Small warehouses and factories still have people walking pallets from dock to store all day. They need a driverless low-lift pallet truck: one that finds its own way, collects a pallet from the floor, carries it just clear of the ground and sets it down again. It shares the aisles with people on foot. Anyone nearby must be able to stop it, and staff must be able to push it aside when it is dead.

The truck is sold through dealers, whose fitters commission and repair it on site with hand tools and trade spares. It is a premium product: reliability and safety come before price, but the maker's investment must suit a small series. It works indoors on dry, level concrete among dust.

| Need | Target or limit |
|---|---|
| Payload | 2,000 kg, centred 600 mm from the fork heel |
| Pallet | EN 13698-1, 800 x 1,200 mm, entered from the 800 mm side; openings 100 high and 227 wide beside a 145 mm centre block, open to the floor |
| Pallet raised off the floor | at least 90 mm |
| Time for a full lift, laden | 5 s at most |
| Laden speed on the level | at least 1.3 m/s |
| Outer turning radius | 1,450 mm at most |
| Length x width x height | 1,850 x 1,000 x 2,100 mm at most |
| Truck mass | 500 kg at most |
| Ground clearance, forks down | at least 10 mm |
| Mixed work between charges | at least 2 h |
| Safety | ISO 3691-4; finger gaps at moving parts at least 25 mm (ISO 13854) |
| Volume | 300 a year |

## Design

**What the load asks**

The payload weighs 19.6 kN. Pallets are seldom loaded evenly, so I also take the load 100 mm off centre. With the forks 370 mm apart, one side then carries (185 + 100)/185 = 1.54 times its share.

**1. Carry the load between wheels**

A counterbalanced truck would need well over 2,000 kg of its own weight, against a limit of 500. So load rollers run inside the forks and a drive wheel under the body. Raised, the rollers' centre stands 131 mm beyond the load's centre and 1,016 mm from the drive wheel. The wheels under the body thus get 19.6 x 131/1,016 = 2.5 kN of payload besides the body's weight. I estimate 4.6 kN on the drive wheel itself, to be tested.

**2. One steered drive wheel**

Two fixed drive wheels would turn the truck about their own axle and drag the load rollers sideways: about 17 kN x 0.6 = 10 kN of scrub. Swivelling load wheels don't fit a 100 mm opening. One wheel steered 90° each way turns the truck about the middle of its rollers instead.

- **Traction:** rolling 2,440 kg at 2% takes 480 N, or 55 N m at the 230 mm wheel. A 1.5 kW servo through 24:1 gives 105 N m, 315 at peak. At 3,000 rpm the truck does 1.5 m/s.
- **Steering:** twisting the tyre on the spot takes about 0.6 x 4.6 kN x 20 mm = 55 N m. A 400 W servo, a 40:1 reducer and a 20:100 gear pair are rated at 150 N m and 90°/s.
- **Bearing:** a crossed roller ring of 240 mm carries the whole unit on a 20 mm deck, whose seat is milled before shelves and side frames are welded on; its flatness must be checked after those welds.

Two sprung twin-wheel castors, 608 mm apart, steady the body. Their swing arms let the drive wheel keep its grip on uneven joints.

**3. A hydraulic ram and level links**

Ram and forks both rise 120 mm, so the ram carries the full raised weight: (2,000 + 163) x 9.81 = 21 kN. A 50 mm plunger needs 108 bar before friction; relief at 140 bar gives 27.5 kN. An electric ball screw would run back under the load and need a brake to hold it. The pump's check valve holds it without one.

A crank below and two links above, each 250 mm long and 268 mm apart, keep the forks level. They swing 13.9° either side of horizontal, so the forks shift only 7 mm lengthwise.

**4. Rollers that swing down as the heel rises**

The crank pushes a rod in each fork, and the rod swings a roller bracket through 51°. Each bogie bears about 8.6 kN on a 150 mm arm, and the rod acts at 33 mm, so it pushes 39 kN, or 60 kN with the load off centre.

- **Rod:** 30 mm S355. Taken at its 27 mm neck over the whole 713 mm between pins, it buckles at about 104 kN. Off centre, the 19.6 mm thread relief sees 60,000/302 = 199 MPa; the steel yields at 345 in this thickness. Thread pitches of 2 and 3 mm change its length by 1 mm a turn, which levels the forks.
- **Bushes:** 39,000/(25 x 30) = 52 MPa, 80 off centre. Greased bimetal bushes allow 140; dry ones at 60 would fail, and serve only the lighter joints.
- **Bracket:** a 42CrMo4 investment casting, quenched and tempered. A weldment would put its seams where the stress peaks.
- **Rollers:** 82 mm is nearly all that fits under an 85 mm fork top. Two in tandem per fork bring each to about 4.3 kN.

**5. Forks that fit the pallet**

Each fork is a channel pressed from 6 mm S355, 180 mm wide and 550 over both. That leaves 22 mm beside the centre block and 25 mm outside. The sides reach lower round the bracket's pivot, to 14 mm above the floor. Gussets inside each heel line up with ribs behind the 18 mm back plate, so the crank pulls straight on the forks.

The rollers reach up into a window in each fork's top. Left open, it would give fingers 12 mm beside the rollers, where 25 are asked. So a 6 mm S355 cover is screwed over the fork, from heel to tip, and the pallet lies flat on it. Over the window it is milled from below to 4 mm: the rollers stand 5 mm under it, and a bogie can tilt over a 9 mm step before one touches. Off centre a fork carries 15 kN. The pallet's middle board may bring 5/8 of that, with 6.8 kN over the window: 6,800 x 104/8 = 88,000 N mm, or 228 MPa across the board's 145 mm, against a yield of 355.

**6. Hands, feet and people**

The forks' heel stands 28 mm behind the body's side panels at both ends of the lift, and further between them. A soft lip fills all but 5 mm of that gap, and a 6 mm shield covers the linkage. Two corner scanners look out about 140 mm above the floor, and a pressure-sensitive edge runs round the front and sides of the foot. No scanner looks past the forks, so forks first the truck is held to 0.3 m/s. Each side of the body has a stop button. Any trip brakes the truck along a watched ramp before power drops. With the front cover off, a latching lever frees the brake for pushing, and its switch locks the drives out.

**7. Sight, supply and cables**

The lidar stands on a box-section mast, above the body and its load-side shield. A 51.2 V, 30 Ah lithium pack sits low in the left bay. The electronics share one bare aluminium plate that bonds the drives' housings together and cools them. The traction leads leave the turntable on the steering axis, so full lock only twists them by 90° over about 340 mm.

**Making, at 300 a year**

- Drive frame, fork frame and crank: S355 plate, laser or flame cut, MIG welded; pin holes reamed or bored in line afterwards.
- Fork covers: S355 plate, laser cut, milled out over the rollers.
- Mast and skirt: S235. Side panels: DC01, pressed.
- Front cover: vacuum-formed ABS.
- Pins: 42CrMo4, hardened and ground. Rods, eyes and clevises: S355, zinc plated.
- Bought: motors, gearbox, slewing ring, ram, power pack, wheels, castors, bearings, battery, sensors, drives.

**Assembly and service**

1. Weld, machine and coat the frames; fit the castors.
2. Build rollers, brackets, rods, crank and links into the fork frame.
3. Bring it to the drive frame, pin it, fit the ram, level the forks, grease, and screw on the fork covers.
4. Fit slewing ring, wheel unit, gear, motor and steering drive.
5. Fit power pack, battery, electronics and mast; lay the cables.
6. Close with panels, skirt and cover.

The lift's pins slide in by hand; screwed keepers hold fourteen of them, and spring pins the rest. Twelve nipples feed the loaded bushes; two of them lie under the fork covers, whose screws undo from above. Four screws release the cover, and the battery's plugs face the fitter.

**Check against the brief**

| Target | Verdict |
|---|---|
| 2,000 kg at 600 mm | to be tested: ram, rods and bushes have margin by calculation; brackets, heel welds and fork covers need a fatigue calculation and a proof load, also off centre; stronger castors must be chosen |
| Pallet fit | met: forks 85 + 6 = 91 high with their covers, which leaves 9 mm under the pallet; 22 mm least side gap |
| Raised 90 mm | met: 211 - 100 = 111 mm |
| Lift in 5 s | to be tested: 120/31 = 3.9 s |
| 1.3 m/s | met: 1.5 m/s body first |
| Turning radius 1,450 | met: 1,314 mm forks down, 1,268 up |
| Size | met: 1,656 x 888 x 1,890 mm, and 7 mm longer halfway up the lift |
| 500 kg | to be tested: the parts add up to about 440 kg |
| Clearance 10 mm | met: 14 mm under the fork pivots |
| 2 h of work | to be tested: 1.5 kWh lasts 3 h at an assumed 500 W |
| Finger gap 25 mm | missed under raised forks, where a hand can reach the rollers: their brackets' arms swing up past the forks' sides with 84 - 67 = 17 mm at most; guards that move with the brackets must keep hands out, and aren't in the model yet; met from above: covers close the roller windows, which would leave 12 mm a side; 28 mm between the forks' heel and the body's side panels |
| ISO 3691-4 | open: a hand under raised forks can still reach the rollers until they are guarded, and the risk assessment must settle where the truck may run forks first among people; then to be tested |
| Price level | not costed |
| Investment at 300 a year | not shown: tools for front cover, side panels, forks and bracket castings must be quoted |
| Pushed aside when dead | to be tested: 440 x 9.81 x 2% = 86 N empty, plus the drive's drag; laden 480 N, so the load is first set down by the lowering valve's hand override |
| Dust | not shown: the vents have no filters, so the electronics' sealing and heat must be checked |
| Repair with hand tools | to be tested: pressed hubs and bushes need a puller, still to be chosen |

**What I trade away**

- The truck is for level floors only.
- Without entry rollers it can't enter pallets with boards across the bottom.
- On its bump stop one castor may bear an estimated 5.5 kN with the forks up, against a rating of 5.9. At the start of the lift the rollers stand 49 mm further from the body, which adds about 0.7 kN and overloads it: a stronger castor must be chosen, and the front load weighed.
- The bump screws must be set back as the drive tyre wears.

design.py (build123d, millimetres) builds the pieces and their assembly, and ends with product, the parts list, where each made piece names the folder of its shop programs. Its other words: bodies: what moves as one, the first standing still; joins: how the copies of a body hold; joints: a tree, each at 0 in the pose drawn; stops: copies that meet at the end of a range; loops: pins that close a linkage; couples: gears, screws, belts and cables; rolls: how it runs on the floor; springs: their two ends; cables: drawn only; order: each copy with the way it comes from, and how far; show: about six seconds of the product at work; along: threaded on before the wire is fixed; carries: the load of its use; yearly: how many are made in a year; spec: the ratings, loads, sizes and flows of such a product; drives: what moves each axis; tools: tool points with their payload; unit: two parts of one bought reducer or screw. Part 1 of 6:

FILE: design.py
"""Driverless low-lift pallet truck, 2,000 kg. Z is up, X runs across, the forks point to +Y, and y = 0 is the rear of the body."""

import functools
import math

from build123d import *


# ---- Front cover. Its sections lie parallel to its face: v runs up the face, d into the body.
LEAN = 4.5
FACE_Y, FACE_Z = -418, 294  # the face's lower edge
COVER_WALL = 4
COVER_HALF, COVER_FOOT, COVER_REAR = 384, 230, -54  # where it is trimmed
FACE_HALF, FACE_H, FACE_R_LOW, FACE_R_TOP = 330, 968, 50, 70
BEVEL, BEVEL_LOW, COVER_DEEP = 17, 75, 330
SIDE_DRAFT, TOP_RISE = 1.5, 18
CREASE_R, VALLEY_R = 12, 10  # the hot sheet follows no sharper edge
FLANGE_D, FLANGE_R, SHOULDER_Z, SHOULDER_RISE = 108, 95, 1250, 12  # the flange that meets the side panels
FLARE_Y, FLARE_R, FLARE = -408, 70, 50  # the lip over the skirt
RECESS_V, RECESS_W, RECESS_H, RECESS_R, RECESS_D, RECESS_SLOPE = 692, 384, 286, 32, 20, 14
WINDOW_W, WINDOW_H, WINDOW_TAB, WINDOW_R = 330, 232, 24, 7
PANEL_SCREWS = [(x, RECESS_V + v) for x in (-154, 154) for v in (-105, 105)]
SOUND_V, SOUND_SLOTS = 860, [(-14, 22), (0, 32), (14, 22)]  # x and length
SOUND_W, PANEL_SCREW_HOLE = 7, 4.5
COVER_SCREW_V, COVER_HOLE = (78, 828), 7  # the holes leave the cover room to grow

# ---- Side panels, as (y, z)
PANEL_X, PANEL_T, PANEL_SINK, PANEL_SLOPE = 385, 2, 8, 14
PANEL_REAR = -4
UPPER_FIELD, UPPER_FIELD_R = [(-234, 424), (-36, 472), (-36, 1216), (-172, 1186)], 42
LOWER_FIELD, LOWER_FIELD_R = [(-400, 0), (-48, 0), (-48, 368), (-400, 292)], 42
PANEL_VENT, PANEL_VENT_SIZE = (-112, 1108), (60, 44)
STOP_AT = (-138, 994)
PANEL_FIXINGS = [(-132, 932), (-200, 267)]
PANEL_BOLT = (-142, 584)
SKIRT_FIXINGS = [(-162, 192), (-263, 136)]
SKIRT_SMALL_FIXINGS = [(-213, z) for z in (162, 204)]
PENDANT_AT, PENDANT_SIZE = (-138, 829), (70, 116, 40)
PENDANT_BUTTON_V, PENDANT_BEZEL, PENDANT_GLAND, PENDANT_SEAM, PENDANT_GROOVES = 22, 50, (22, 46), 29, (-11, -33)
HOLDER_T, HOLDER_BACK, HOLDER_H, HOLDER_LIP, HOLDER_PLAY, HOLDER_Z = 3, 6, 57, (9, 20), 0.5, 798
HOLDER_FIXINGS = [(PENDANT_AT[0] + y, HOLDER_Z) for y in (-16, 16)]
PENDANT_LEAD, FAIRLEAD_BORE, FAIRLEAD_BELL = (PENDANT_AT[0], 690), 9, 10  # the lead runs straight from its reel into a bell mouth
ISOLATOR_AT, ISOLATOR_HOLE = (-138, 870), 50  # on the left side
ISOLATOR_FIXINGS = [(ISOLATOR_AT[0] + y, ISOLATOR_AT[1]) for y in (-30, 30)]
CHARGE_AT = (-125, 700)  # on the left side
CHARGE_FIXINGS = [(CHARGE_AT[0], CHARGE_AT[1] + z) for z in (-50, 50)]
CHARGE_SOCKET_AT = (-72, ISOLATOR_AT[1])  # for a charger on a lead, on the left side
STRIP_V, STRIP_L, STRIP_W, STRIP_T, STRIP_D = 466, 660, 32, 10, 118  # light strips
STRIP_SCREW_OFF, LED_OFF, LED_W, LED_T, LED_L = 10, 1, 8, 2, 620  # behind the strip's middle
LED_CHANNEL, STRIP_PILOT = (LED_L + 12, LED_W + 1, LED_T + 1), (2.3, 8.3)
STRIP_SCREW_V = [STRIP_V + v for v in (-300, -100, 100, 300)]

# ---- Screen panel, as (x, v) from the middle of the recess
SCREEN_PANEL, SCREEN_PANEL_T = (342, 244), 4
SCREEN_V, SCREEN_SIZE, SCREEN_FIXING = 27, (250, 156, 30), (200, 120)
CONTROL_V = -80
CONTROL_X = {"Mode selector": -112, "Service socket": -52, "Card reader": 40, "Start button": 90, "Reset button": 132}
SPEAKER_PITCH, SPEAKER_CUT = 42, 48

# ---- Skirt, bumper and corner scanners
BASE_Z, BASE_T, BASE_HALF, BASE_FRONT, BASE_REAR, BASE_R = 64, 8, 386, -414, -12, 72
BASE_TOP = BASE_Z + BASE_T
RIM_T, RIM_H, RIM_END = 4, 30, -105
EDGE_DEPTH, EDGE_Z, EDGE_H = 24, 40, 34  # the safety edge
EDGE_LEAD, RIM_PORT_D = (-130, 52), 14
SKID_T, SKID_LOW, SKID_TOP, SKID_NOSE = 25, 24, 88, 40
SKIRT_T, SKIRT_TOP, SKIRT_FRONT, SKIRT_FLAT, SKIRT_HALF, SKIRT_R, SKIRT_END, SKIRT_FACET = 3, 228, -405, 208, 380, 60, -130, 4.5
SKIRT_SCREWS = [(x, 118) for x in (-136, 136)]
SKIRT_SLOT_X, SKIRT_SLOT_Z, SKIRT_SLOT = 288, 164, (52, 7)
SCANNER_AT, SCANNER_TURN = (400, -376), -27
SCANNER_BODY, SCANNER_HEAD, SCANNER_FIXING = (56, 72, 56), (42, 38), 22
GUARD_Z, GUARD_T, GUARD_R, GUARD_WING = 216, 6, 44, 14
SCANNER_LEAD_Z, SCANNER_SOCKET, SKIRT_PORT_D = 204, (16, 6, 8), 20  # the socket's collar, its length, and the length of its M12 thread
SCANNER_PLUG, SCANNER_PLUG_BEND, SCANNER_PLUG_LEG = (15, 27), 20, 26  # an angled M12 plug, IEC 61076-2-101

# ---- Mast and head
MAST_Y, MAST_W, MAST_D, MAST_WALL = -70, 100, 80, 3
DUCT_D, DUCT_WALL, DUCT_TOP, DUCT_PORT_D = 25, 2, 1555, 16  # an RJ45 or M12 plug passes the port
MAST_FOOT_T, MAST_SCREWS = 8, [(x, y) for x in (-68, 68) for y in (-95, -25)]
MAST_PIN_D, MAST_PINS = 8, [(x, MAST_Y) for x in (-68, 68)]  # they keep the lidar's heading when the mast is refitted
HEAD_TOP, HEAD_HALF, HEAD_T, HEAD_FRONT, HEAD_REAR, HEAD_LOW = 1800, 100, 3, -324, -52, 1662
HEAD_HOLES = [(-99, 1770, 24), (-154, 1711, 28)]
LIDAR_Y, LIDAR_D, LIDAR_TIERS, LIDAR_FIXING_R = -200, 100, (19, 56, 15), 36  # base, window, cap
HOOD_AT, HOOD_TILT, HOOD_SIZE, HOOD_WALL, HOOD_SCREWS = (-310, 1760), 30, (100, 80, 146), 2, (20, 46)
CAMERA_AT, CAMERA_TILT, CAMERA_SIZE, CAMERA_SCREWS = (-238, 1594), 57, (104, 86, 38), (0, -26)
CAMERA_SCREW_DEEP, VISOR_T, VISOR_LIP, BRACKET_FOOT = 24, 2, 5, 20
MAST_PORT_Z, MAST_PORT_D = 1750, 25
NEST_PLAY = 0.5  # on each side of lamp, hood, camera and visor, for the tolerances of tube and bends and for the paint
YOKE_HALF, VISOR_HALF = HOOD_SIZE[0] / 2 + NEST_PLAY + HEAD_T, CAMERA_SIZE[0] / 2 + NEST_PLAY + VISOR_T
BRACKET_HALF = VISOR_HALF + NEST_PLAY + HEAD_T

# ---- Forks
FORK_X, FORK_W, FORK_T, FORK_EDGE_R = 185, 180, 6, 16
FORK_TOP, FORK_LOW, HEEL_Y, FORK_L = 85, 24, 50, 1150
TIP_Y = HEEL_Y + FORK_L
TAPER_L, TIP_W, TIP_R, TIP_LOW = 190, 120, 42, 48
KEEL, KEEL_LOW = (390, 470, 850), 14  # the sides reach lower round the pivot; lowered, keel and bracket pass a 10 mm sill
FORK_WINDOW, FORK_WINDOW_W, FORK_WINDOW_R = (565, 935), 104, 14
FORK_COVER_T, FORK_COVER_IN, FORK_COVER_POCKET = 6, 18, 2  # it closes the window; its pocket leaves room for the rollers of a tilted bogie
FORK_COVER_SINK, FORK_COVER_THREAD = 3, 5
FORK_COVER_SCREWS = [(x, y) for half, y in ((62, 90), (62, 540), (62, 960), (30, 1140)) for x in (-half, half)]
TIP_SENSOR_Z = 60

# ---- Lift linkage, as (y, z)
# At 2,000 kg each rod pushes 39 kN at the start of the lift and 35 kN at its end, a lower heel pin pulls 47 kN, and a roller bears 450 kg.
# The dry bushes (60 MPa allowed) see 18 MPa on the drive frame and 22 in the bogies.
LIFT = 120
PIN_D, PIN_PLAY, BUSH_OD, LINK_T, LUG_T, GAP = 25, 0.04, 28, 30, 12, 32  # a link lies in the gap between two lugs, with room for the tolerances of plate and welding
PIN_OUT, PIN_PROUD, KEEPER_SLOT = 10, 1, (5, 3)  # a pin slides in by hand; a keeper in a slot across its end holds it in and keeps it from turning
KEEPER_T, KEEPER_W, KEEPER_R, KEEPER_THREAD = 4, 24, 22, 6
BUSH_PRESS = 0.05  # a wrapped bush is this much wider than its seat
BUSH_FLANGE_T, BRACKET_BUSH_FLANGE, BOGIE_BUSH_FLANGE = 1.5, 35, 30  # ISO 3547; the flanges are the thrust faces
HEEL_PIN_D, HEEL_BUSH_OD, HEEL_GAP, HEEL_EYE_R, HEEL_EYE_UNDER = 30, 34, 76, 30, 38  # the gap between two heel ribs, which stand in line with the fork's gussets
HUB_L, HUB_SEAT, HUB_COLLAR, HUB_PRESS = HEEL_GAP - 2, 45, 50, 0.06  # a hub is pressed into each link's heel end; grease lies between its two bushes
NIPPLE_THREAD, NIPPLE_DEEP, GREASE_BORE, GREASE_HOLE = 6, 8, 5, 3  # grease goes along the pin, and out where it bears no load
CRANK_L, CRANK_PIN_R, CRANK_PIN_ANGLE, LINK_RISE, LINK_HALF, LINK_WAIST = 250, 62, 241, 268, 24, 15
CRANK_HEEL_R, LINK_HEEL_R = 35, 30
CRANK_SWING = 2 * math.degrees(math.asin(LIFT / 2 / CRANK_L))
HEEL_PIN = (-10, 102)
FRAME_PIN = (HEEL_PIN[0] - math.sqrt(CRANK_L**2 - (LIFT / 2) ** 2), HEEL_PIN[1] + LIFT / 2)
CRANK_TUBE, CRANK_TUBE_AHEAD = (48, 8), 60
PIVOT, ARM_L, ROD_PIN_R, ROD_PIN_ANGLE = (680, 32), 150, 34, 103  # raised, the bogies stand 131 beyond the load's centre, which leaves 4.6 kN on the drive wheel; both forks are alike
ROLLER_D, ROLLER_W, SPACER_D, SPACER_BORE, SPACER_EDGE = 82, 80, 27, 20.2, 0.3
AXLE_D, AXLE_PLAY, BOGIE_PITCH, BOGIE_IN, BOGIE_T, BOGIE_H, BOGIE_BUSH_OD = 20, 0.02, 108, 43, 10, 40, 23  # two rollers in tandem
BOGIE_RANGE, PEG_D, PEG_L = (-9, 59), 8, 20  # forks up, a peg in each arm stops the bogie 8 degrees beyond level; forks down, a roller meets the fork's cover first, at 5 degrees
ARM_IN, ARM_T, BRACKET_R, BRACKET_NOSE, WEB_END, WEB_TOP, BRACKET_FILLET = 55.5, 11.5, 17.5, 24, 50, 6, 3  # the roller bracket is one steel casting, quenched and tempered
EYE_WAY, EYE_WAY_FILLET, BRACKET_PLAY = (45, 215), 2, 0.25  # between these angles its hub is open for the rod's eye; its play on each side
BRACKET_SHIM = 0.5  # 0 to 1 on each side, picked at assembly: it takes up what pressing and welding leave in the fork's width
PIVOT_PIN_HOLE = 44  # its spring pin lies between lug and arm, where the hub bears least
DOUBLER_L, DOUBLER_H, DOUBLER_T, SPRING_PIN_D, SPRING_PIN_L = 160, 36, 14, 5, 36  # the doublers are milled to this thickness
ROD_D, ROD_THREAD, ROD_ENTRY, ROD_SET, ROD_NUT_H = 30, 24, 26, 8, 12
ROD_PITCHES, ROD_RELIEFS = (2, 3), ((21, 4), (19.6, 5))  # in clevis and eye: a turn of the pinned rod changes its length by 1 mm, which levels the fork
TOMMY_D, TOMMY_AT = 8, 70
ROD_NECK_D, ROD_NECKS = 27, (5, 70)  # behind each thread; the long one passes under the front edge of the fork's window
EYE_R, EYE_L, EYE_NECK, EYE_HOLE = 18, 82, 24, 42
CLEVIS_H, CLEVIS_SLOT, CLEVIS_R, CLEVIS_L = 45, 61, 7, 91
RAM_Y, RAM_FOOT_Z, RAM_TOP_Z, RAM_D, BARREL_D, BARREL_BORE, RAM_EYE_W, RAM_PORT_Z = -62, 340, 632, 50, 60, 53, 64, 530

# ---- Fork frame
BACK_T, BACK_HALF, BACK_TOP = 18, 375, 468
HEEL_CHEEK_T, HEEL_CHEEK_TOP, HEEL_PAD_T, HEEL_PAD_TOP = 10, 482, 6, 105
FINGER_GAP = 28  # the least between steel of fork frame and body, at any height; ISO 13854 asks for 25
LIP_GAP, LIP_T, LIP_FOOT, LIP_INSET = 5, 2.5, (14, 2), 4  # a soft lip closes it
GUSSET_IN, GUSSET_T, GUSSET_L = 40, 10, 200  # inside each fork's heel
ROD_WAY, ROD_WAY_TOP = 62, 77
SHIELD_T, SHIELD_HALF, SHIELD_SIDE, SHIELD_TOP = 6, 90, 10, 610  # keeps hands out of the linkage at every height
CONDUIT, CONDUIT_WALL, CONDUIT_Y = 12, 2, (80, 945)
FORK_LEAD = (FORK_X - FORK_W / 2 + FORK_T + CONDUIT / 2, 63)
PALLET_SENSOR_Z, PALLET_LEAD_X, CLIP_Z, CLIP_REACH, CLIP_THREAD = 122, 78, (190, 340), 10, 11

# ---- Drive frame
FRAME_X, FRAME_T, FRAME_REAR, EDGE_THREAD = 365, 10, -6, 14
FRAME_MID = FRAME_X + FRAME_T / 2
CHEEK_X, CHEEK_FOOT, CHEEK_REAR = FORK_X + GAP / 2, -125, -44
TOOL_HOLE_D = 30  # in the side frames, on the axes of the pins: the reamer goes in there
DECK_Z, DECK_T, DECK_FRONT, DECK_REAR, DECK_HOLE, DECK_REGISTER = 286, 20, -400, -30, 190, 3
DECK_TOP = DECK_Z + DECK_T
SHELF_Z, SHELF_T = 180, 15
SHELF_TOP = SHELF_Z + SHELF_T
TOP_Z, TOP_T, TOP_FRONT = 1205, 10, -150
TOWER_TOP = TOP_Z + TOP_T
BAR_Y, BAR_T, BAR_H, BAR_Z = -108, 8, 40, (800, 1110)
BAY_WALL_X, WALL_Z, WALL_T = 244, 525, 2
WALL_SCREW_Z = (545, 860, 1180)
EYE_X, EYE_AT, EYE_TOP = 345, (-26, 1267), 1294  # lifting eyes
ANTENNA_AT = (200, -110)
CROWN_T, CROWN_STRIP, CROWN_SCREWS = 3, (24, 6), [(x, TOWER_TOP + 14) for x in (120, 310)]
LIFT_SWITCH_Y, LIFT_SWITCH_LEAD = -125, 4  # the upper link's edge passes a switch this far before the end of its swing
LIFT_SWITCH_GAP, LIFT_SWITCH_PROUD, SWITCH_BRACKET_T = 3.5, 14, 8  # its face stands clear of all steel but the link
SCANNER_CLIP_D, SCANNER_CLIP_V, EDGE_CLIPS = FLANGE_D + 20, (30, 230), [(-62, 400), (-62, 584)]  # P-clips on the side frames

# ---- Drive and steering unit
STEER_Y, STEER_RANGE = -235, 90
WHEEL_D, WHEEL_W, WHEEL_WEB, WHEEL_BOLT_R = 230, 75, (-3, 12), 40
SPUR_RATIO, BEVEL_RATIO, SHAFT_X, SPUR_Z, CROWN_X = 3.6, 20 / 3, 77, 250, 52
RING_BORE, RING_PITCH, RING_OD, RING_H, RING_INNER_R, RING_OUTER_R, RING_SCREWS = 115, 178, 240, 28, 69.5, 108.5, 12
RING_Z = DECK_TOP - DECK_REGISTER
MODULE, GEAR_TEETH, PINION_TEETH, BACKLASH, GEAR_T, GEAR_LAND = 2.5, 100, 20, 0.15, 20, 2
GEAR_Z = RING_Z + RING_H + GEAR_LAND
GEAR_TOP = GEAR_Z + GEAR_T
MESH = MODULE * (GEAR_TEETH + PINION_TEETH) / 2
PINION_ANGLE, PINION_BORE, PINION_T, REDUCER_RATIO = 225, 20, 24, 40
MOTOR_SPIGOT, MOTOR_BOLT_R, MOTOR_L, MOTOR_SHAFT, BRAKE_L = 110, 72.5, 175, 22, 54  # 130 servo flange
STOP_R, STOP_ANGLE, STOP_PIN_D, HOME_AT, HOME_HOLE_D, GEAR_COUNTERBORE = 108, 122, 12, (105, 30), 14, 9
BRIDGE_Z, BRIDGE_T, POST_AT, POST_D, POST_BORE = 364, 10, (155, 56), 22, 10.5
POST_SEAT, POST_SEAT_DEEP = 22.1, 3  # in deck and bridge: the posts set the gears' distance
DOWEL_D, DOWEL_L, DOWEL_AT, DOWEL_HOLE, DOWEL_DEEP = 8, 40, (0, 49), 8.1, 10  # gear and gearbox go together in one position only
REDUCER_SPIGOT, REDUCER_BOLT_R, REDUCER_L, SERVO_L = 60, 36, 104, 120
DECK_SEAT, BRIDGE_SEAT = RING_OD + 0.15, REDUCER_SPIGOT + 0.04  # they centre the slewing ring and the reducer
KEYWAY = (6, 2.8)  # DIN 6885, in the hub
RELEASE_Z, RELEASE_REACH = 30, 98  # the brake's hand lever
LOOM_Z, LOOM_RING_R, LOOM_CLIP_R, LOOM_CLIP_REACH, LOOM_POST_L = 655, 7.25, 13.8, 20, 20  # the traction leads leave the turntable as one loom, clamped on the steering axis
LOOM_BRACKET_T, LOOM_BRACKET_HALF, LOOM_BRACKET_REAR, LOOM_BRACKET_SCREWS = 5, 28, 60, [(x, 51) for x in (-14, 14)]

# ---- Castors
CASTOR_AT = (304, -322)  # far enough back for the risen wheels to swivel inside the skirt
CASTOR_H, CASTOR_WHEEL, CASTOR_TRAIL, CASTOR_PLATE, CASTOR_HOLES = 106, (75, 32), 18, (110, 80, 6), (90, 60)
CASTOR_TRACK = 44  # twin wheels: on its bump stop one castor bears the whole front load of the laden truck, 5.5 kN
CASTOR_GUARD_D, CASTOR_GUARD_LOW, CASTOR_WELL_D = 160, 20, 148
CARRIER_T, CARRIER_L, CARRIER_HUB, CARRIER_BUSH, CARRIER_PLAY = 20, 200, 54, (14, 15), 1  # each castor rides on a swing arm
CARRIER_PIVOT = (CASTOR_AT[1] + CARRIER_L, CASTOR_H + CARRIER_T / 2)
CARRIER_SCREW_L = CARRIER_HUB + 2 * (CARRIER_PLAY + LUG_T)
GUIDE_D, GUIDE_L, GUIDE_X, GUIDE_SLOT = 12, 70, 20, (14, 24, 2)  # shoulder screws keep the springs in place, and end the drop; their slots' width, length and offset
BUMP, BUMP_Y, BUMP_L = 15, -24, 70  # as the drive tyre wears, the bump screw is set back and washers go under the guide screws' heads
# The springs press with 300 N each, 540 N at the bump stop. After 0.2 degrees of lean the inner castor hangs on its stop, and the outer one
# holds the empty truck up to 2 m/s2 sideways; the drive wheel keeps 2.1 kN.
SPRING_OD, SPRING_WIRE, SPRING_COILS, SPRING_FREE = 28, 3.5, 6.5, 73
SPRING_L = SHELF_Z - CASTOR_H - CARRIER_T
DROOP = GUIDE_L - SPRING_L - SHELF_T

# ---- Supply and electronics
BATTERY_AT, BATTERY_SIZE, BATTERY_FEET = (-287, -155), (136, 210, 360), (64, 234)
BATTERY_FLANGE, CATCH_T, CATCH_REACH = 4, 6, 27  # its rear flange slides under a catch, its front flange is screwed
BATTERY_PLUG, BATTERY_PLUG_DEEP, BATTERY_PLUG_Z = (46, 20, 64), 24, 320  # the plugs are on its front, where a hand reaches them
BATTERY_PLUG_GRIP = 0.05
BATTERY_SOCKETS, BATTERY_SOCKET_L = [(49, z) for z in (335, 305)], 12  # M12, for CAN and key
PACK_AT, PACK_Z, PACK_BOLT_Y = (300, -155), 400, (-190, -120)
PLATE_T, PLATE_HALF, PLATE_Z, PLATE_SCREW_X = 5, 310, (635, 1150), (-296, 296)
PLATE_Y = BAR_Y - PLATE_T
UNITS = {  # x, z, width, height and depth on the electronics plate
    "Fuse block": (-266, 705, 76, 100, 52),
    "Steering servo drive": (-165, 705, 100, 100, 48),
    "Traction servo drive": (0, 705, 170, 100, 58),
    "Main contactor": (142, 705, 60, 100, 62),
    "Pump contactor": (208, 705, 60, 100, 62),
    "Charge contactor": (-266, 895, 60, 100, 62),
    "Converter 24 V": (-165, 895, 100, 100, 48),
    "Safety controller": (215, 895, 110, 100, 70),
    "Converter 12 V": (-240, 1080, 80, 100, 40),
    "Navigation computer": (-60, 1080, 220, 100, 62),
    "Ethernet switch": (170, 1080, 130, 100, 40),
}
GLAND_D, GLAND_PITCH, GLAND_L, PLATE_GLANDS = 12, 1.5, 22, [(100, 665), (-100, 665), (100, 700)]  # they hold the leads from the fork frame
REEL_AT, REEL_D, REEL_MOUTH_X, REEL_FEET = (300, 724), 110, 50, [(x, -74) for x in (-40, 0)]  # it pays out the pendant's lead
REEL_W = 2 * (PLATE_Y - PENDANT_LEAD[0])
FOOT_L, FOOT_T, STRIP_H = 12, 3, 8  # their screw flanges and socket strips
RAIL_Z, RAIL_H, RAIL_POST_X, RAIL_POST_L, RAIL_EDGE, TIE_PITCH = (810, 997), 50, 303, 120, 7, 40  # the looms are tied to two rails before the units
BOARD_AT, BOARD_SIZE, BOARD_T, BOARD_RISE = (20, 895), (200, 100), 1.6, 10
BOARD_HOLES = [(x, y) for x in (-95, 0, 95) for y in (-45, 45)]
BOARD_PLUGS = {  # x along the board, its lower (-1) or upper (1) edge, and poles: each latching plug has a size of its own
    "supply": (-81, -1, 2), "CAN": (-46, -1, 12), "sensors": (32, -1, 14), "contactors": (74, -1, 4),
    "lights": (-66, 1, 6), "panel": (-24, 1, 10), "safety": (34, 1, 8),
}
PLUG_PITCH, PLUG_ROW, PLUG_PEG_D, PLUG_PEG_AHEAD, PLUG_PEG_IN = 3, BOARD_SIZE[1] / 2 - 8.9, 3, 4.32, 2.15  # Micro-Fit 3.0 headers, whose mouths stand at the edge


# ================================================================ helpers
ON_Z = (Align.CENTER, Align.CENTER, Align.MIN)
UNDER_Z = (Align.CENTER, Align.CENTER, Align.MAX)
SIDES, LEAD_IN = (1, -1), 0.5
FACE = Plane((0, FACE_Y, FACE_Z), x_dir=(1, 0, 0), z_dir=(0, -math.cos(math.radians(LEAN)), math.sin(math.radians(LEAN))))


def sin(degrees):
    return math.sin(math.radians(degrees))


def cos(degrees):
    return math.cos(math.radians(degrees))


def tan(degrees):
    return math.tan(math.radians(degrees))


def polar(radius, degrees, centre=(0, 0)):
    return centre[0] + radius * cos(degrees), centre[1] + radius * sin(degrees)


def on_face(v, d):
    """(y, z) of the point v up the cover's face and d behind it."""
    return FACE_Y + v * sin(LEAN) + d * cos(LEAN), FACE_Z + v * cos(LEAN) - d * sin(LEAN)


def front_y(z, d):
    """y at height z of the plane d behind the cover's face."""
    return FACE_Y + (z - FACE_Z) * tan(LEAN) + d / cos(LEAN)


def outline(corners):
    """A face through corners (x, y) or (x, y, radius)."""
    with BuildSketch(mode=Mode.PRIVATE) as sketch:
        with BuildLine():
            Polyline(*[c[:2] for c in corners], close=True)
        make_face()
        for c in corners:
            if len(c) > 2 and c[2]:
                fillet(sketch.vertices().sort_by_distance((c[0], c[1], 0))[0], c[2])
    face = sketch.sketch.face()
    return face if face.normal_at().Z > 0 else -face


def inset(corners, by):
    """The corners of an anticlockwise polygon whose sides have moved inward."""
    moved = []
    for a, b, c in zip([corners[-1], *corners], corners, [*corners[1:], corners[0]]):
        u, w = (Vector(*b[:2]) - Vector(*a[:2])).normalized(), (Vector(*c[:2]) - Vector(*b[:2])).normalized()
        shift = Vector(-u.Y - w.Y, u.X + w.X) * (by / (1 + u.dot(w)))
        moved.append((b[0] + shift.X, b[1] + shift.Y))
    return moved


def window(x0, y0, x1, y1, radius):
    return [(x0, y0, radius), (x1, y0, radius), (x1, y1, radius), (x0, y1, radius)]


def both_sides(half):
    """The corners of a shape that is symmetric about x = 0, from those of its right half."""
    return [*half, *[(-c[0], *c[1:]) for c in half[::-1]]]


def bore(d, length):
    """The room of a reamed hole from z = 0 up, with a lead-in at both ends."""
    r = d / 2
    return turned([(0, 0), (r + LEAD_IN, 0), (r, LEAD_IN), (r, length - LEAD_IN), (r + LEAD_IN, length), (0, length)])


def plate(corners, thickness, holes=(), windows=(), bores=()):
    """A flat piece on z = 0, with round holes (x, y, diameter), windows and reamed bores."""
    with BuildPart() as part:
        with BuildSketch():
            add(outline(corners))
            for opening in windows:
                add(outline(opening), mode=Mode.SUBTRACT)
            for x, y, d in holes:
                with Locations((x, y)):
                    Circle(d / 2, mode=Mode.SUBTRACT)
        extrude(amount=thickness)
        for x, y, d in bores:
            add(Pos(x, y) * bore(d, thickness), mode=Mode.SUBTRACT)
    return part.part


def turned(corners):
    """A round piece from its half section (radius, z)."""
    with BuildPart() as part:
        with BuildSketch(Plane.XZ):
            add(outline(corners))
        revolve(axis=Axis.Z)
    return part.part


def sleeve_section(outer, bore, length, edge=LEAD_IN):
    a, b = bore / 2, outer / 2
    return [(a + edge, 0), (b - edge, 0), (b, edge), (b, length - edge), (b - edge, length), (a + edge, length), (a, length - edge), (a, edge)]


def channel(half, thickness, side_view, holes=(), windows=()):
    """A bent U with its web under z = 0. side_view, holes and windows shape both legs, as (y, z)."""
    with BuildPart() as part:
        with BuildSketch(Plane.XZ):
            add(outline(both_sides([(half, -300), (half, 0, 2 * thickness)])))
            add(outline(both_sides([(half - thickness, -301), (half - thickness, -thickness, thickness)])), mode=Mode.SUBTRACT)
        extrude(amount=400, both=True)
        add(Plane.YZ.offset(-half - 1) * plate(side_view, 2 * half + 2, holes, windows), mode=Mode.INTERSECT)
    return part.part


def box_tube(width, depth, wall, length):
    with BuildPart() as tube:
        with BuildSketch():
            RectangleRounded(width, depth, 2 * wall)
            RectangleRounded(width - 2 * wall, depth - 2 * wall, wall, mode=Mode.SUBTRACT)
        extrude(amount=length)
    return tube.part


def facing(point, way, x_dir=None):
    """The place at a point whose Z points along way."""
    return Plane(point, x_dir=x_dir or ((0, 1, 0) if abs(way[0]) > 0.5 else (1, 0, 0)), z_dir=way).location


def across(x, y=0, z=0, turn=0):
    """The place of a piece that is drawn as (y, z) and is thick toward +X."""
    return facing((x, y, z), (1, 0, 0)) * Rot(0, 0, turn)


def pair(x, thickness, y=0, z=0, turn=0):
    """Right and left places of such a piece, whose inner face is x from the middle."""
    return [across(x, y, z, turn), across(-x - thickness, y, z, turn)]


def upright(y, z=0):
    """The place of a piece that is drawn as (x, z) and is thick toward -Y."""
    return facing((0, y, z), (0, -1, 0))


# ---- Points that follow from the sizes
UPPER_HEEL_PIN = (HEEL_PIN[0], HEEL_PIN[1] + LINK_RISE)
UPPER_FRAME_PIN = (FRAME_PIN[0], FRAME_PIN[1] + LINK_RISE)
CRANK_PIN = polar(CRANK_PIN_R, CRANK_PIN_ANGLE, HEEL_PIN)
ROD_PIN = polar(ROD_PIN_R, ROD_PIN_ANGLE, PIVOT)
ROD_SPAN = math.dist(CRANK_PIN, ROD_PIN)
ROD_SLOPE = math.degrees(math.atan2(ROD_PIN[1] - CRANK_PIN[1], ROD_PIN[0] - CRANK_PIN[0]))
ROD_START = CLEVIS_L - ROD_ENTRY
ROD_L = ROD_SPAN - ROD_START - EYE_L + ROD_ENTRY
ROD_END = ROD_ENTRY + ROD_NUT_H + ROD_SET
ARM_SLOPE = math.degrees(math.asin((ROLLER_D / 2 - PIVOT[1]) / ARM_L))
BOGIE = polar(ARM_L, ARM_SLOPE, PIVOT)
ROLLERS = [(BOGIE[0] + way * BOGIE_PITCH / 2, BOGIE[1]) for way in (-1, 1)]
PEG_R, PEG_ANGLE = (BOGIE_H + PEG_D) / 2 / cos((BOGIE_RANGE[1] - BOGIE_RANGE[0]) / 2), 90 + sum(BOGIE_RANGE) / 2
DROOP_ANGLE, BUMP_ANGLE = [math.degrees(math.atan2(*p)) for p in ((DROOP, CARRIER_L + GUIDE_SLOT[1] / 2), (BUMP, CARRIER_L))]
BUMP_TIP_Z = CARRIER_PIVOT[1] + CARRIER_T / 2 / cos(BUMP_ANGLE) + (CARRIER_L - BUMP_Y + 4.5) * tan(BUMP_ANGLE)
BATTERY_SCREWS = [(BATTERY_AT[0] + way * BATTERY_FEET[0] / 2, BATTERY_AT[1] - BATTERY_FEET[1] / 2) for way in SIDES]
REEL_FIXINGS = [(REEL_AT[0] + x, REEL_AT[1] + z) for x, z in REEL_FEET]
BRACKET_END = FORK_W / 2 - FORK_T - DOUBLER_T - BUSH_FLANGE_T - BRACKET_SHIM - BRACKET_PLAY
HEEL_KEEPER_SHIFT = (HEEL_PIN_D - PIN_D) / 2
BRAKE_TOP, LOOM_REACH = GEAR_TOP + MOTOR_L + BRAKE_L, LOOM_POST_L + LOOM_CLIP_R
RAIL_POSTS = [(side * RAIL_POST_X, z + RAIL_H / 2 - RAIL_EDGE) for z in RAIL_Z for side in SIDES]
LIFT_SWITCH_OFF = (LIFT_SWITCH_Y - FRAME_PIN[0]) * tan(CRANK_SWING / 2) + LINK_WAIST / cos(CRANK_SWING / 2) - LIFT_SWITCH_LEAD
LIFT_SWITCH_Z = [UPPER_FRAME_PIN[1] + way * LIFT_SWITCH_OFF for way in (-1, 1)]
CLIPS = [(x, z) for x in (FORK_LEAD[0], -FORK_LEAD[0], PALLET_LEAD_X) for z in CLIP_Z]
FORK_GLANDS = [(side * FORK_LEAD[0], FORK_LEAD[1]) for side in SIDES]
POST_L, DOWEL_Z = BRIDGE_Z - DECK_TOP + 2 * POST_SEAT_DEEP, RING_Z + 5 - DOWEL_DEEP
STEER = Pos(0, STEER_Y)
BRIDGE = STEER * Rot(0, 0, PINION_ANGLE)  # x runs from the steering axis to the pinion
PINION_AT = polar(MESH, PINION_ANGLE, (0, STEER_Y))
POSTS = [BRIDGE * Pos(POST_AT[0], side * POST_AT[1]) for side in SIDES]
SKIRT_CORNER_Y = SKIRT_FRONT + (SKIRT_HALF - SKIRT_FLAT) * tan(SKIRT_FACET)
SKIRT_CENTRE = (SKIRT_HALF - SKIRT_R, SKIRT_CORNER_Y + SKIRT_R * tan((90 - SKIRT_FACET) / 2))
FIELD_X = PANEL_X - PANEL_SINK  # the floor of the sunk fields
MAST_FRONT = MAST_Y - MAST_D / 2
MAST_Z = TOWER_TOP + MAST_FOOT_T
HOOD = facing((0, *HOOD_AT), (0, -cos(HOOD_TILT), -sin(HOOD_TILT)))
CAMERA = facing((0, *CAMERA_AT), (0, -cos(CAMERA_TILT), -sin(CAMERA_TILT)))
SCREEN = FACE.offset(-RECESS_D - COVER_WALL).location * Pos(0, RECESS_V)  # the front of the screen panel


# ================================================================ covers
def shoulder(inward, rear, foot):
    """Side view of the cover's flange, moved inward: the side panels and side frames follow it."""
    def top(y):
        return SHOULDER_Z + (y - COVER_REAR) * tan(SHOULDER_RISE) - inward / cos(SHOULDER_RISE)

    y0 = front_y(0, FLANGE_D + inward)
    corner_y = (y0 + top(0) * tan(LEAN)) / (1 - tan(LEAN) * tan(SHOULDER_RISE))
    return [(front_y(foot, FLANGE_D + inward), foot), (rear, foot), (rear, top(rear)), (corner_y, top(corner_y), FLANGE_R - inward)]


def cover_section(d, half, low, top, r_low, r_top):
    return FACE.offset(-d) * outline([(-half, low, r_low), (half, low, r_low), (half, top, r_top), (-half, top, r_top)])


@functools.cache
def cover_shell():
    """The cover as it is formed, with a margin all round."""
    back, margin, wall = COVER_DEEP - BEVEL, 24, math.degrees(math.atan2(RECESS_D, RECESS_SLOPE))
    with BuildPart(mode=Mode.PRIVATE) as body:
        loft([cover_section(0, FACE_HALF, 0, FACE_H, FACE_R_LOW, FACE_R_TOP),
              cover_section(BEVEL, FACE_HALF + BEVEL, -BEVEL_LOW, FACE_H + BEVEL, FACE_R_LOW + 2 * BEVEL, FACE_R_TOP + BEVEL),
              cover_section(COVER_DEEP, FACE_HALF + BEVEL + back * tan(SIDE_DRAFT), -BEVEL_LOW, FACE_H + BEVEL + back * tan(TOP_RISE), FACE_R_LOW + 2 * BEVEL, FLANGE_R)], ruled=True)
        fillet([e for e in body.edges() for d in (0, BEVEL) if all(abs(FACE.to_local_coords(e @ t).Z + d) < 0.01 for t in (0, 1))], CREASE_R)
        loft([Plane.XY.offset(COVER_FOOT + s) * outline([(s - COVER_HALF, FLARE_Y + s, FLARE_R - s), (COVER_HALF - s, FLARE_Y + s, FLARE_R - s), (COVER_HALF - s, -200), (s - COVER_HALF, -200)])
              for s in (-margin - 6, FLARE)], ruled=True)
        fillet([e for e in body.edges(Select.NEW) if (e @ 0.5).Y < -201], VALLEY_R)
        extrude(Plane.YZ * outline(shoulder(0, 10, COVER_FOOT - 60)), COVER_HALF + 50, both=True)
        fillet(body.edges(Select.NEW), VALLEY_R)
        loft([FACE.offset(-d) * Pos(0, RECESS_V) * outline(window(s - RECESS_W / 2, s - RECESS_H / 2, RECESS_W / 2 - s, RECESS_H / 2 - s, RECESS_R - s))
              for d in (-2, RECESS_D) for s in [d / tan(wall)]], ruled=True, mode=Mode.SUBTRACT)
        fillet([e for e in body.edges() for d in (0, RECESS_D) for p in [FACE.to_local_coords(e @ 0.5)]
                if abs(p.Z + d) < 0.01 and abs(p.X) < RECESS_W / 2 + 1 and abs(p.Y - RECESS_V) < RECESS_H / 2 + 1], VALLEY_R)
        with Locations((0, COVER_REAR + margin, COVER_FOOT - margin)):
            trim = Box(2 * (COVER_HALF + margin), 500, 1200, align=(Align.CENTER, Align.MAX, Align.MIN), mode=Mode.INTERSECT)
    skin = [face for face in body.faces() if trim.shell().distance_to(face.center()) > 0.01]
    return Solid.thicken(Shell(skin), -COVER_WALL)


def screen_window():
    w, h, t = WINDOW_W / 2, WINDOW_H / 2, WINDOW_TAB
    corner = [(w, h - t, WINDOW_R), (w - t, h - t, WINDOW_R), (w - t, h, WINDOW_R)]
    half = [*corner, *[(-x, y, r) for x, y, r in corner[::-1]]]
    return Pos(0, RECESS_V) * outline([*half, *[(-x, -y, r) for x, y, r in half]])


def mast_notch():
    return outline(window(-MAST_W / 2 - 2, MAST_FRONT - DUCT_D - 2, MAST_W / 2 + 2, COVER_REAR + 30, 5))


@functools.cache
def make_front_cover():
    with BuildPart() as cover:
        add(cover_shell())
        with Locations((0, COVER_REAR, COVER_FOOT)):
            Box(2 * COVER_HALF, 500, 1200, align=(Align.CENTER, Align.MAX, Align.MIN), mode=Mode.INTERSECT)
        with BuildSketch(FACE):
            add(screen_window())
            for x, length in SOUND_SLOTS:
                with Locations((x, SOUND_V)):
                    SlotOverall(length, SOUND_W, rotation=90)
            with Locations(*PANEL_SCREWS):
                Circle(PANEL_SCREW_HOLE / 2)
        extrude(amount=-RECESS_D - 2 * COVER_WALL, mode=Mode.SUBTRACT)
        with BuildSketch(FACE.offset(-FLANGE_D)):
            with Locations(*[(side * FRAME_MID, v) for side in SIDES for v in COVER_SCREW_V]):
                Circle(COVER_HOLE / 2)
        extrude(amount=2 * COVER_WALL, both=True, mode=Mode.SUBTRACT)
        with BuildSketch(Plane.XY.offset(SHOULDER_Z)):
            add(mast_notch())
        extrude(amount=150, mode=Mode.SUBTRACT)
    return cover.part


@functools.cache
def panel_body(w):
    """All that lies inside the right side panel's surface, moved inward by w."""
    angle = math.degrees(math.atan2(PANEL_SINK, PANEL_SLOPE))
    with BuildPart(mode=Mode.PRIVATE) as body:
        extrude(Plane.YZ.offset(PANEL_X - w) * outline([(-450, -50), (80, -50), (80, 1350), (-450, 1350)]), -40)
        for field, radius in ((UPPER_FIELD, UPPER_FIELD_R), (LOWER_FIELD, LOWER_FIELD_R)):
            rings = [Plane.YZ.offset(PANEL_X - d) * outline([(*p, radius - s) for p in inset(field, s)])
                     for d in (-1, PANEL_SINK + w) for s in [d / tan(angle) - w / sin(angle)]]
            loft(rings, ruled=True, mode=Mode.SUBTRACT)
        for d, radius in ((w, 8 - w), (PANEL_SINK + w, 6 + w)):
            fillet([e for e in body.edges().filter_by_position(Axis.X, PANEL_X - d - 0.01, PANEL_X - d + 0.01) if e.length < 1000 and -40 < (e @ 0.5).Z < 1300], radius)
    return body.part


def panel_holes(side):
    """(y, z, diameter) of the round holes in a side panel."""
    holes = [(*STOP_AT, 22.3), (*PANEL_BOLT, 11), *[(*p, 6.6) for p in PANEL_FIXINGS + SKIRT_FIXINGS], *[(*p, 4) for p in SKIRT_SMALL_FIXINGS]]
    holes += [(*on_face(v, STRIP_D + STRIP_SCREW_OFF), 3.4) for v in STRIP_SCREW_V] + [(*on_face(STRIP_V, STRIP_D + LED_OFF), 5)]
    if side > 0:
        return holes + [(*PENDANT_LEAD, 22.3), *[(*p, 5.5) for p in HOLDER_FIXINGS]]
    return holes + [(*CHARGE_AT, 26), (*CHARGE_SOCKET_AT, 22.3), (*ISOLATOR_AT, ISOLATOR_HOLE), *[(*p, 5.5) for p in CHARGE_FIXINGS + ISOLATOR_FIXINGS]]


def side_panel(side):
    with BuildPart() as panel:
        with BuildSketch(Plane.YZ):
            add(outline(shoulder(COVER_WALL + 1, PANEL_REAR, BASE_TOP + 1)))
            with Locations(PANEL_VENT):
                SlotOverall(*PANEL_VENT_SIZE, rotation=90, mode=Mode.SUBTRACT)
            for y, z, d in panel_holes(side):
                with Locations((y, z)):
                    Circle(d / 2, mode=Mode.SUBTRACT)
        extrude(amount=PANEL_X + 5)
        add(panel_body(0), mode=Mode.INTERSECT)
        add(panel_body(PANEL_T), mode=Mode.SUBTRACT)
        if side < 0:
            mirror(about=Plane.YZ, mode=Mode.REPLACE)
    return panel.part


def make_right_side_panel():
    return side_panel(1)


def make_left_side_panel():  # mirrors the right one, except for some of its holes
    return side_panel(-1)


def fork_plan(w, heel=HEEL_Y - 60):
    """Corners of a fork's plan about x = 0, moved inward by w."""
    plan = [(-FORK_W / 2, heel), (FORK_W / 2, heel), (FORK_W / 2, TIP_Y - TAPER_L), (TIP_W / 2, TIP_Y), (-TIP_W / 2, TIP_Y), (-FORK_W / 2, TIP_Y - TAPER_L)]
    radii = [0, 0, 400 - w, TIP_R - w, TIP_R - w, 400 - w]
    return [(*p, r) for p, r in zip(inset(plan, w), radii)]


@functools.cache
def fork_body(w):
    """A fork as a solid about x = 0, its surface moved inward by w."""
    with BuildPart(mode=Mode.PRIVATE) as body:
        extrude(Plane.XY.offset(-20) * outline(fork_plan(w)), FORK_TOP - w + 20)
        fillet(body.edges().group_by(Axis.Z)[-1].sort_by(Axis.Y)[1:], FORK_EDGE_R - w)
    return body.part


@functools.cache
def make_fork():
    side_view = [(HEEL_Y, FORK_LOW), (KEEL[0], FORK_LOW, 200), (KEEL[1], KEEL_LOW, 200), (KEEL[2], KEEL_LOW, 400), (TIP_Y - 30, TIP_LOW), (TIP_Y + 5, TIP_LOW), (TIP_Y + 5, FORK_TOP + 5), (HEEL_Y, FORK_TOP + 5)]
    with BuildPart() as fork:
        extrude(Plane.YZ * outline(side_view), FORK_W, both=True)
        add(fork_body(0), mode=Mode.INTERSECT)
        add(fork_body(FORK_T), mode=Mode.SUBTRACT)
        with BuildSketch(Plane.XY.offset(FORK_TOP)):
            with Locations((0, sum(FORK_WINDOW) / 2)):
                RectangleRounded(FORK_WINDOW_W, FORK_WINDOW[1] - FORK_WINDOW[0], FORK_WINDOW_R)
        extrude(amount=-FORK_T, mode=Mode.SUBTRACT)
        with Locations(*[(x, y, FORK_TOP) for x, y in FORK_COVER_SCREWS]):
            Cylinder(FORK_COVER_THREAD / 2, 4 * FORK_T, mode=Mode.SUBTRACT)
        with Locations(Plane.YZ * Pos(*PIVOT)):
            Cylinder(BUSH_OD / 2, 2 * FORK_W, mode=Mode.SUBTRACT)
        with Locations(Plane.XZ.offset(-TIP_Y) * Pos(0, TIP_SENSOR_Z)):
            Cylinder(6, 4 * FORK_T, mode=Mode.SUBTRACT)
    return fork.part


def make_fork_cover():
    """It carries the pallet, and keeps fingers away from the rollers. Z = 0 lies on the fork."""
    with BuildPart() as cover:
        extrude(outline(fork_plan(FORK_COVER_IN, HEEL_Y)), FORK_COVER_T)
        chamfer(cover.edges().group_by(Axis.Z)[-1], FORK_COVER_T / 2)
        with BuildSketch():
            with Locations((0, sum(FORK_WINDOW) / 2)):
                RectangleRounded(FORK_WINDOW_W, FORK_WINDOW[1] - FORK_WINDOW[0], FORK_WINDOW_R)
        extrude(amount=FORK_COVER_POCKET, mode=Mode.SUBTRACT)
        with Locations(*[(x, y, FORK_COVER_T) for x, y in FORK_COVER_SCREWS]):
            CounterBoreHole(2.75, 5, FORK_COVER_SINK)
    return cover.part


def make_light_strip():
    """Z = 0 lies on the side panel; X runs up the strip, Y toward the front."""
    with BuildPart() as strip:
        with BuildSketch():
            RectangleRounded(STRIP_L, STRIP_W, 12)
        extrude(amount=STRIP_T)
        chamfer(strip.edges().group_by(Axis.Z)[-1], 1.5)
        with BuildSketch():  # channel for the LED tape
            with Locations((0, -LED_OFF)):
                SlotOverall(*LED_CHANNEL[:2])
        extrude(amount=LED_CHANNEL[2], mode=Mode.SUBTRACT)
        with Locations(*[(v - STRIP_V, -STRIP_SCREW_OFF) for v in STRIP_SCREW_V]):
            Cylinder(STRIP_PILOT[0] / 2, STRIP_PILOT[1], align=ON_Z, mode=Mode.SUBTRACT)
    return strip.part


def make_left_light_strip():
    with BuildPart() as strip:
        add(make_light_strip())
        mirror(about=Plane.XZ, mode=Mode.REPLACE)
    return strip.part


def make_screen_panel():
    w, h, sound = SCREEN_PANEL[0] / 2, SCREEN_PANEL[1] / 2, SOUND_V - RECESS_V
    holes = [(x, v - RECESS_V, 4) for x, v in PANEL_SCREWS] + [(x, CONTROL_V, 22.3) for x in CONTROL_X.values()]
    holes += [(a * SCREEN_FIXING[0] / 2, SCREEN_V + b * SCREEN_FIXING[1] / 2, 4.5) for a in SIDES for b in SIDES]
    holes += [(0, sound, SPEAKER_CUT), *[(a * SPEAKER_PITCH / 2, sound + b * SPEAKER_PITCH / 2, 3) for a in SIDES for b in SIDES]]
    return plate(both_sides([(w, -h, 8), (w, h, 8), (34, h, 6), (34, sound + 34, 8)]), SCREEN_PANEL_T, holes, [window(-40, SCREEN_V - 20, 40, SCREEN_V + 20, 6)])

def make_pendant_holder():
    """A pocket from which the pendant lifts out. Z = 0 lies on the side panel, the origin behind the pendant's middle."""
    half, floor, front = PENDANT_SIZE[0] / 2 + HOLDER_PLAY, -PENDANT_SIZE[1] / 2, HOLDER_BACK + PENDANT_SIZE[2] + 2 * HOLDER_PLAY
    (lip, lip_high), slot = HOLDER_LIP, PENDANT_GLAND[0] / 2 + 1
    with BuildPart() as holder:
        with BuildSketch(Plane.XZ.offset(HOLDER_T - floor)):
            add(outline(both_sides([(half + HOLDER_T, 0), (half + HOLDER_T, front + HOLDER_T, 4)])))
            add(outline(window(-slot, HOLDER_BACK + PENDANT_SIZE[2] / 2 - slot, slot, 2 * front, slot - 1)), mode=Mode.SUBTRACT)
        extrude(amount=-HOLDER_H)
        with BuildSketch(Plane.XZ.offset(-floor)):
            add(outline(window(-half, HOLDER_BACK, half, front, 2)))
        extrude(amount=-HOLDER_H, mode=Mode.SUBTRACT)
        with BuildSketch(Plane.XY.offset(front - 2)):
            add(outline(both_sides([(half - lip, floor), (half - lip, floor + lip_high, 2), (half - 4, floor + lip_high), (half - 4, 0)])))
        extrude(amount=2 * HOLDER_T, mode=Mode.SUBTRACT)
        with Locations(*[(y - PENDANT_AT[0], z - PENDANT_AT[1], HOLDER_BACK) for y, z in HOLDER_FIXINGS]):
            Cylinder(5.5, HOLDER_BACK - HOLDER_T, align=UNDER_Z, mode=Mode.SUBTRACT)
            Cylinder(2.75, HOLDER_BACK, align=UNDER_Z, mode=Mode.SUBTRACT)
    return holder.part


def skirt_plan(w):
    """Plan of the skirt's outer face, moved inward by w."""
    corners = [(-SKIRT_HALF, 0), (-SKIRT_HALF, SKIRT_CORNER_Y), (-SKIRT_FLAT, SKIRT_FRONT), (SKIRT_FLAT, SKIRT_FRONT), (SKIRT_HALF, SKIRT_CORNER_Y), (SKIRT_HALF, 0)]
    radii = [0, SKIRT_R - w, 2 * SKIRT_T - min(w, SKIRT_T), 2 * SKIRT_T - min(w, SKIRT_T), SKIRT_R - w, 0]
    return outline([(*p, r) for p, r in zip(inset(corners, w), radii)])


def skirt_ports():
    """Places of the holes behind the scanners, Z outward."""
    x, y = polar(SKIRT_R, SCANNER_TURN, SKIRT_CENTRE)
    return [facing((side * x, y, SCANNER_LEAD_Z), (side * cos(SCANNER_TURN), sin(SCANNER_TURN), 0), (0, 0, 1)) for side in SIDES]


def make_skirt():
    with BuildPart() as skirt:
        with BuildSketch(Plane.XY.offset(BASE_TOP)):
            add(skirt_plan(0))
            add(skirt_plan(SKIRT_T), mode=Mode.SUBTRACT)
        extrude(amount=SKIRT_TOP - BASE_TOP)
        split(bisect_by=Plane.XZ.offset(-SKIRT_END))
        with Locations(*[upright(SKIRT_FRONT) * Pos(p) for p in SKIRT_SCREWS], *[facing((side * SKIRT_HALF, *p), (side, 0, 0)) for side in SIDES for p in SKIRT_FIXINGS]):
            Cylinder(3.5, 4 * SKIRT_T, mode=Mode.SUBTRACT)
        with Locations(*[facing((side * SKIRT_HALF, *p), (side, 0, 0)) for side in SIDES for p in SKIRT_SMALL_FIXINGS]):
            Cylinder(2, 4 * SKIRT_T, mode=Mode.SUBTRACT)
        with Locations(*skirt_ports()):
            Cylinder(SKIRT_PORT_D / 2, 4 * SKIRT_T, mode=Mode.SUBTRACT)
        for side in SIDES:
            middle = (side * SKIRT_SLOT_X, SKIRT_FRONT + (SKIRT_SLOT_X - SKIRT_FLAT) * tan(SKIRT_FACET), SKIRT_SLOT_Z)
            with BuildSketch(Plane(middle, x_dir=(cos(SKIRT_FACET), side * sin(SKIRT_FACET), 0), z_dir=(side * sin(SKIRT_FACET), -cos(SKIRT_FACET), 0))):
                SlotOverall(*SKIRT_SLOT)
            extrude(amount=2 * SKIRT_T, both=True, mode=Mode.SUBTRACT)
    return skirt.part


def make_scanner_guard():
    with BuildPart() as guard:
        with BuildSketch() as flat:
            add(skirt_plan(-GUARD_WING))
            add(outline(window(276, -500, 500, -272, 0)), mode=Mode.INTERSECT)
            with Locations(SCANNER_AT):
                Circle(GUARD_R)
            fillet([v for v in flat.vertices() if abs(math.dist((v.X, v.Y), SCANNER_AT) - GUARD_R) < 0.01 and v.X < SCANNER_AT[0] + 10], 24)
            add(skirt_plan(0), mode=Mode.SUBTRACT)
            fillet([flat.vertices().sort_by_distance(p)[0] for p in ((276, -430, 0), (410, -272, 0))], 8)
            with Locations(*[polar(SCANNER_FIXING, SCANNER_TURN + a, SCANNER_AT) for a in (90, -90)]):
                Circle(2.5, mode=Mode.SUBTRACT)
        extrude(amount=GUARD_T)
    return guard.part


def rim_plan(out):
    return outline(both_sides([(BASE_HALF + out, BASE_FRONT - out, BASE_R + out), (BASE_HALF + out, 0)]))


def make_bumper_rim():
    with BuildPart() as rim:
        with BuildSketch(Plane.XY.offset(BASE_TOP - RIM_H)):
            add(rim_plan(RIM_T))
            add(rim_plan(0), mode=Mode.SUBTRACT)
        extrude(amount=RIM_H)
        split(bisect_by=Plane.XZ.offset(-RIM_END))
        with Locations(across(BASE_HALF, *EDGE_LEAD)):
            Cylinder(RIM_PORT_D / 2, 4 * RIM_T, mode=Mode.SUBTRACT)
    return rim.part


def make_skid():
    """Its nose reaches over the end of the safety edge."""
    under, tip = EDGE_Z + EDGE_H + 1, RIM_END - SKID_NOSE
    return plate([(RIM_END, SKID_LOW + 6, 6), (RIM_END + 30, SKID_LOW, 40), (BASE_REAR, SKID_LOW, 8), (BASE_REAR, SKID_TOP - 6, 3), (RIM_END, SKID_TOP, 60),
                  (tip, under + 5, 2), (tip, under, 2), (RIM_END, under)], SKID_T)


def castor_guard_section():
    r, top = CASTOR_GUARD_D / 2, BASE_Z - CASTOR_GUARD_LOW
    return [(r - 13, 0), (r - 9, 0), (r, 14), (r, top), (r - 6, top), (r - 6, 14)]


def make_castor_guard():
    return turned(castor_guard_section())


def make_rear_wall():
    half, neck = PANEL_X - PANEL_T - 1, RAM_EYE_W / 2 + LUG_T + 8
    corners = both_sides([(neck, WALL_Z + 72, 10), (neck, WALL_Z, 5), (half, WALL_Z, 5), (half, TOWER_TOP, 5)])
    vents = [window(x - 4, 1040, x + 4, 1140, 3) for x in range(-220, 221, 40)]
    return plate(corners, WALL_T, [(side * FRAME_MID, z, 6) for side in SIDES for z in WALL_SCREW_Z], vents)


# ================================================================ mast and head
def make_mast():
    with BuildPart() as mast:
        add(box_tube(MAST_W, MAST_D, MAST_WALL, HEAD_TOP - HEAD_T - MAST_Z))
        with Locations(upright(-MAST_D / 2, MAST_PORT_Z - MAST_Z)):  # for the head's cables
            Cylinder(MAST_PORT_D / 2, 4 * MAST_WALL, mode=Mode.SUBTRACT)
    return mast.part


def make_mast_duct():
    return box_tube(MAST_W, DUCT_D, DUCT_WALL, DUCT_TOP - MAST_Z)


def make_duct_cap():
    return plate(window(-MAST_W / 2, -DUCT_D / 2, MAST_W / 2, DUCT_D / 2, 4), 3, [(0, 0, DUCT_PORT_D)])


def mast_openings():
    return [window(-36, MAST_Y - 28, 36, MAST_Y + 28, 8), window(-30, MAST_FRONT - DUCT_D + 3, 30, MAST_FRONT - 3, 5)]


def make_mast_foot():
    return plate(window(-85, MAST_FRONT - DUCT_D - 14, 85, -10, 10), MAST_FOOT_T, [(*p, 9) for p in MAST_SCREWS] + [(*p, MAST_PIN_D) for p in MAST_PINS], mast_openings())


def make_head():
    """Z = 0 is its top."""
    low = HEAD_LOW - HEAD_TOP
    side_view = [(HEAD_FRONT, 1), (HEAD_FRONT, -86, 10), (-222, -94, 40), (-186, low + 4, 20), (HEAD_REAR, low, 8), (HEAD_REAR, 1)]
    with BuildPart() as head:
        add(channel(HEAD_HALF, HEAD_T, side_view, [(y, z - HEAD_TOP, d) for y, z, d in HEAD_HOLES]))
        with BuildSketch():  # the tongue closes the mast
            add(outline(both_sides([(MAST_W / 2, HEAD_REAR), (MAST_W / 2, MAST_Y + MAST_D / 2, 6)])))
        extrude(amount=-HEAD_T)
        with Locations((0, LIDAR_Y)):
            Hole(9)
            with PolarLocations(LIDAR_FIXING_R, 4, 45):
                Hole(2.25)
    return head.part
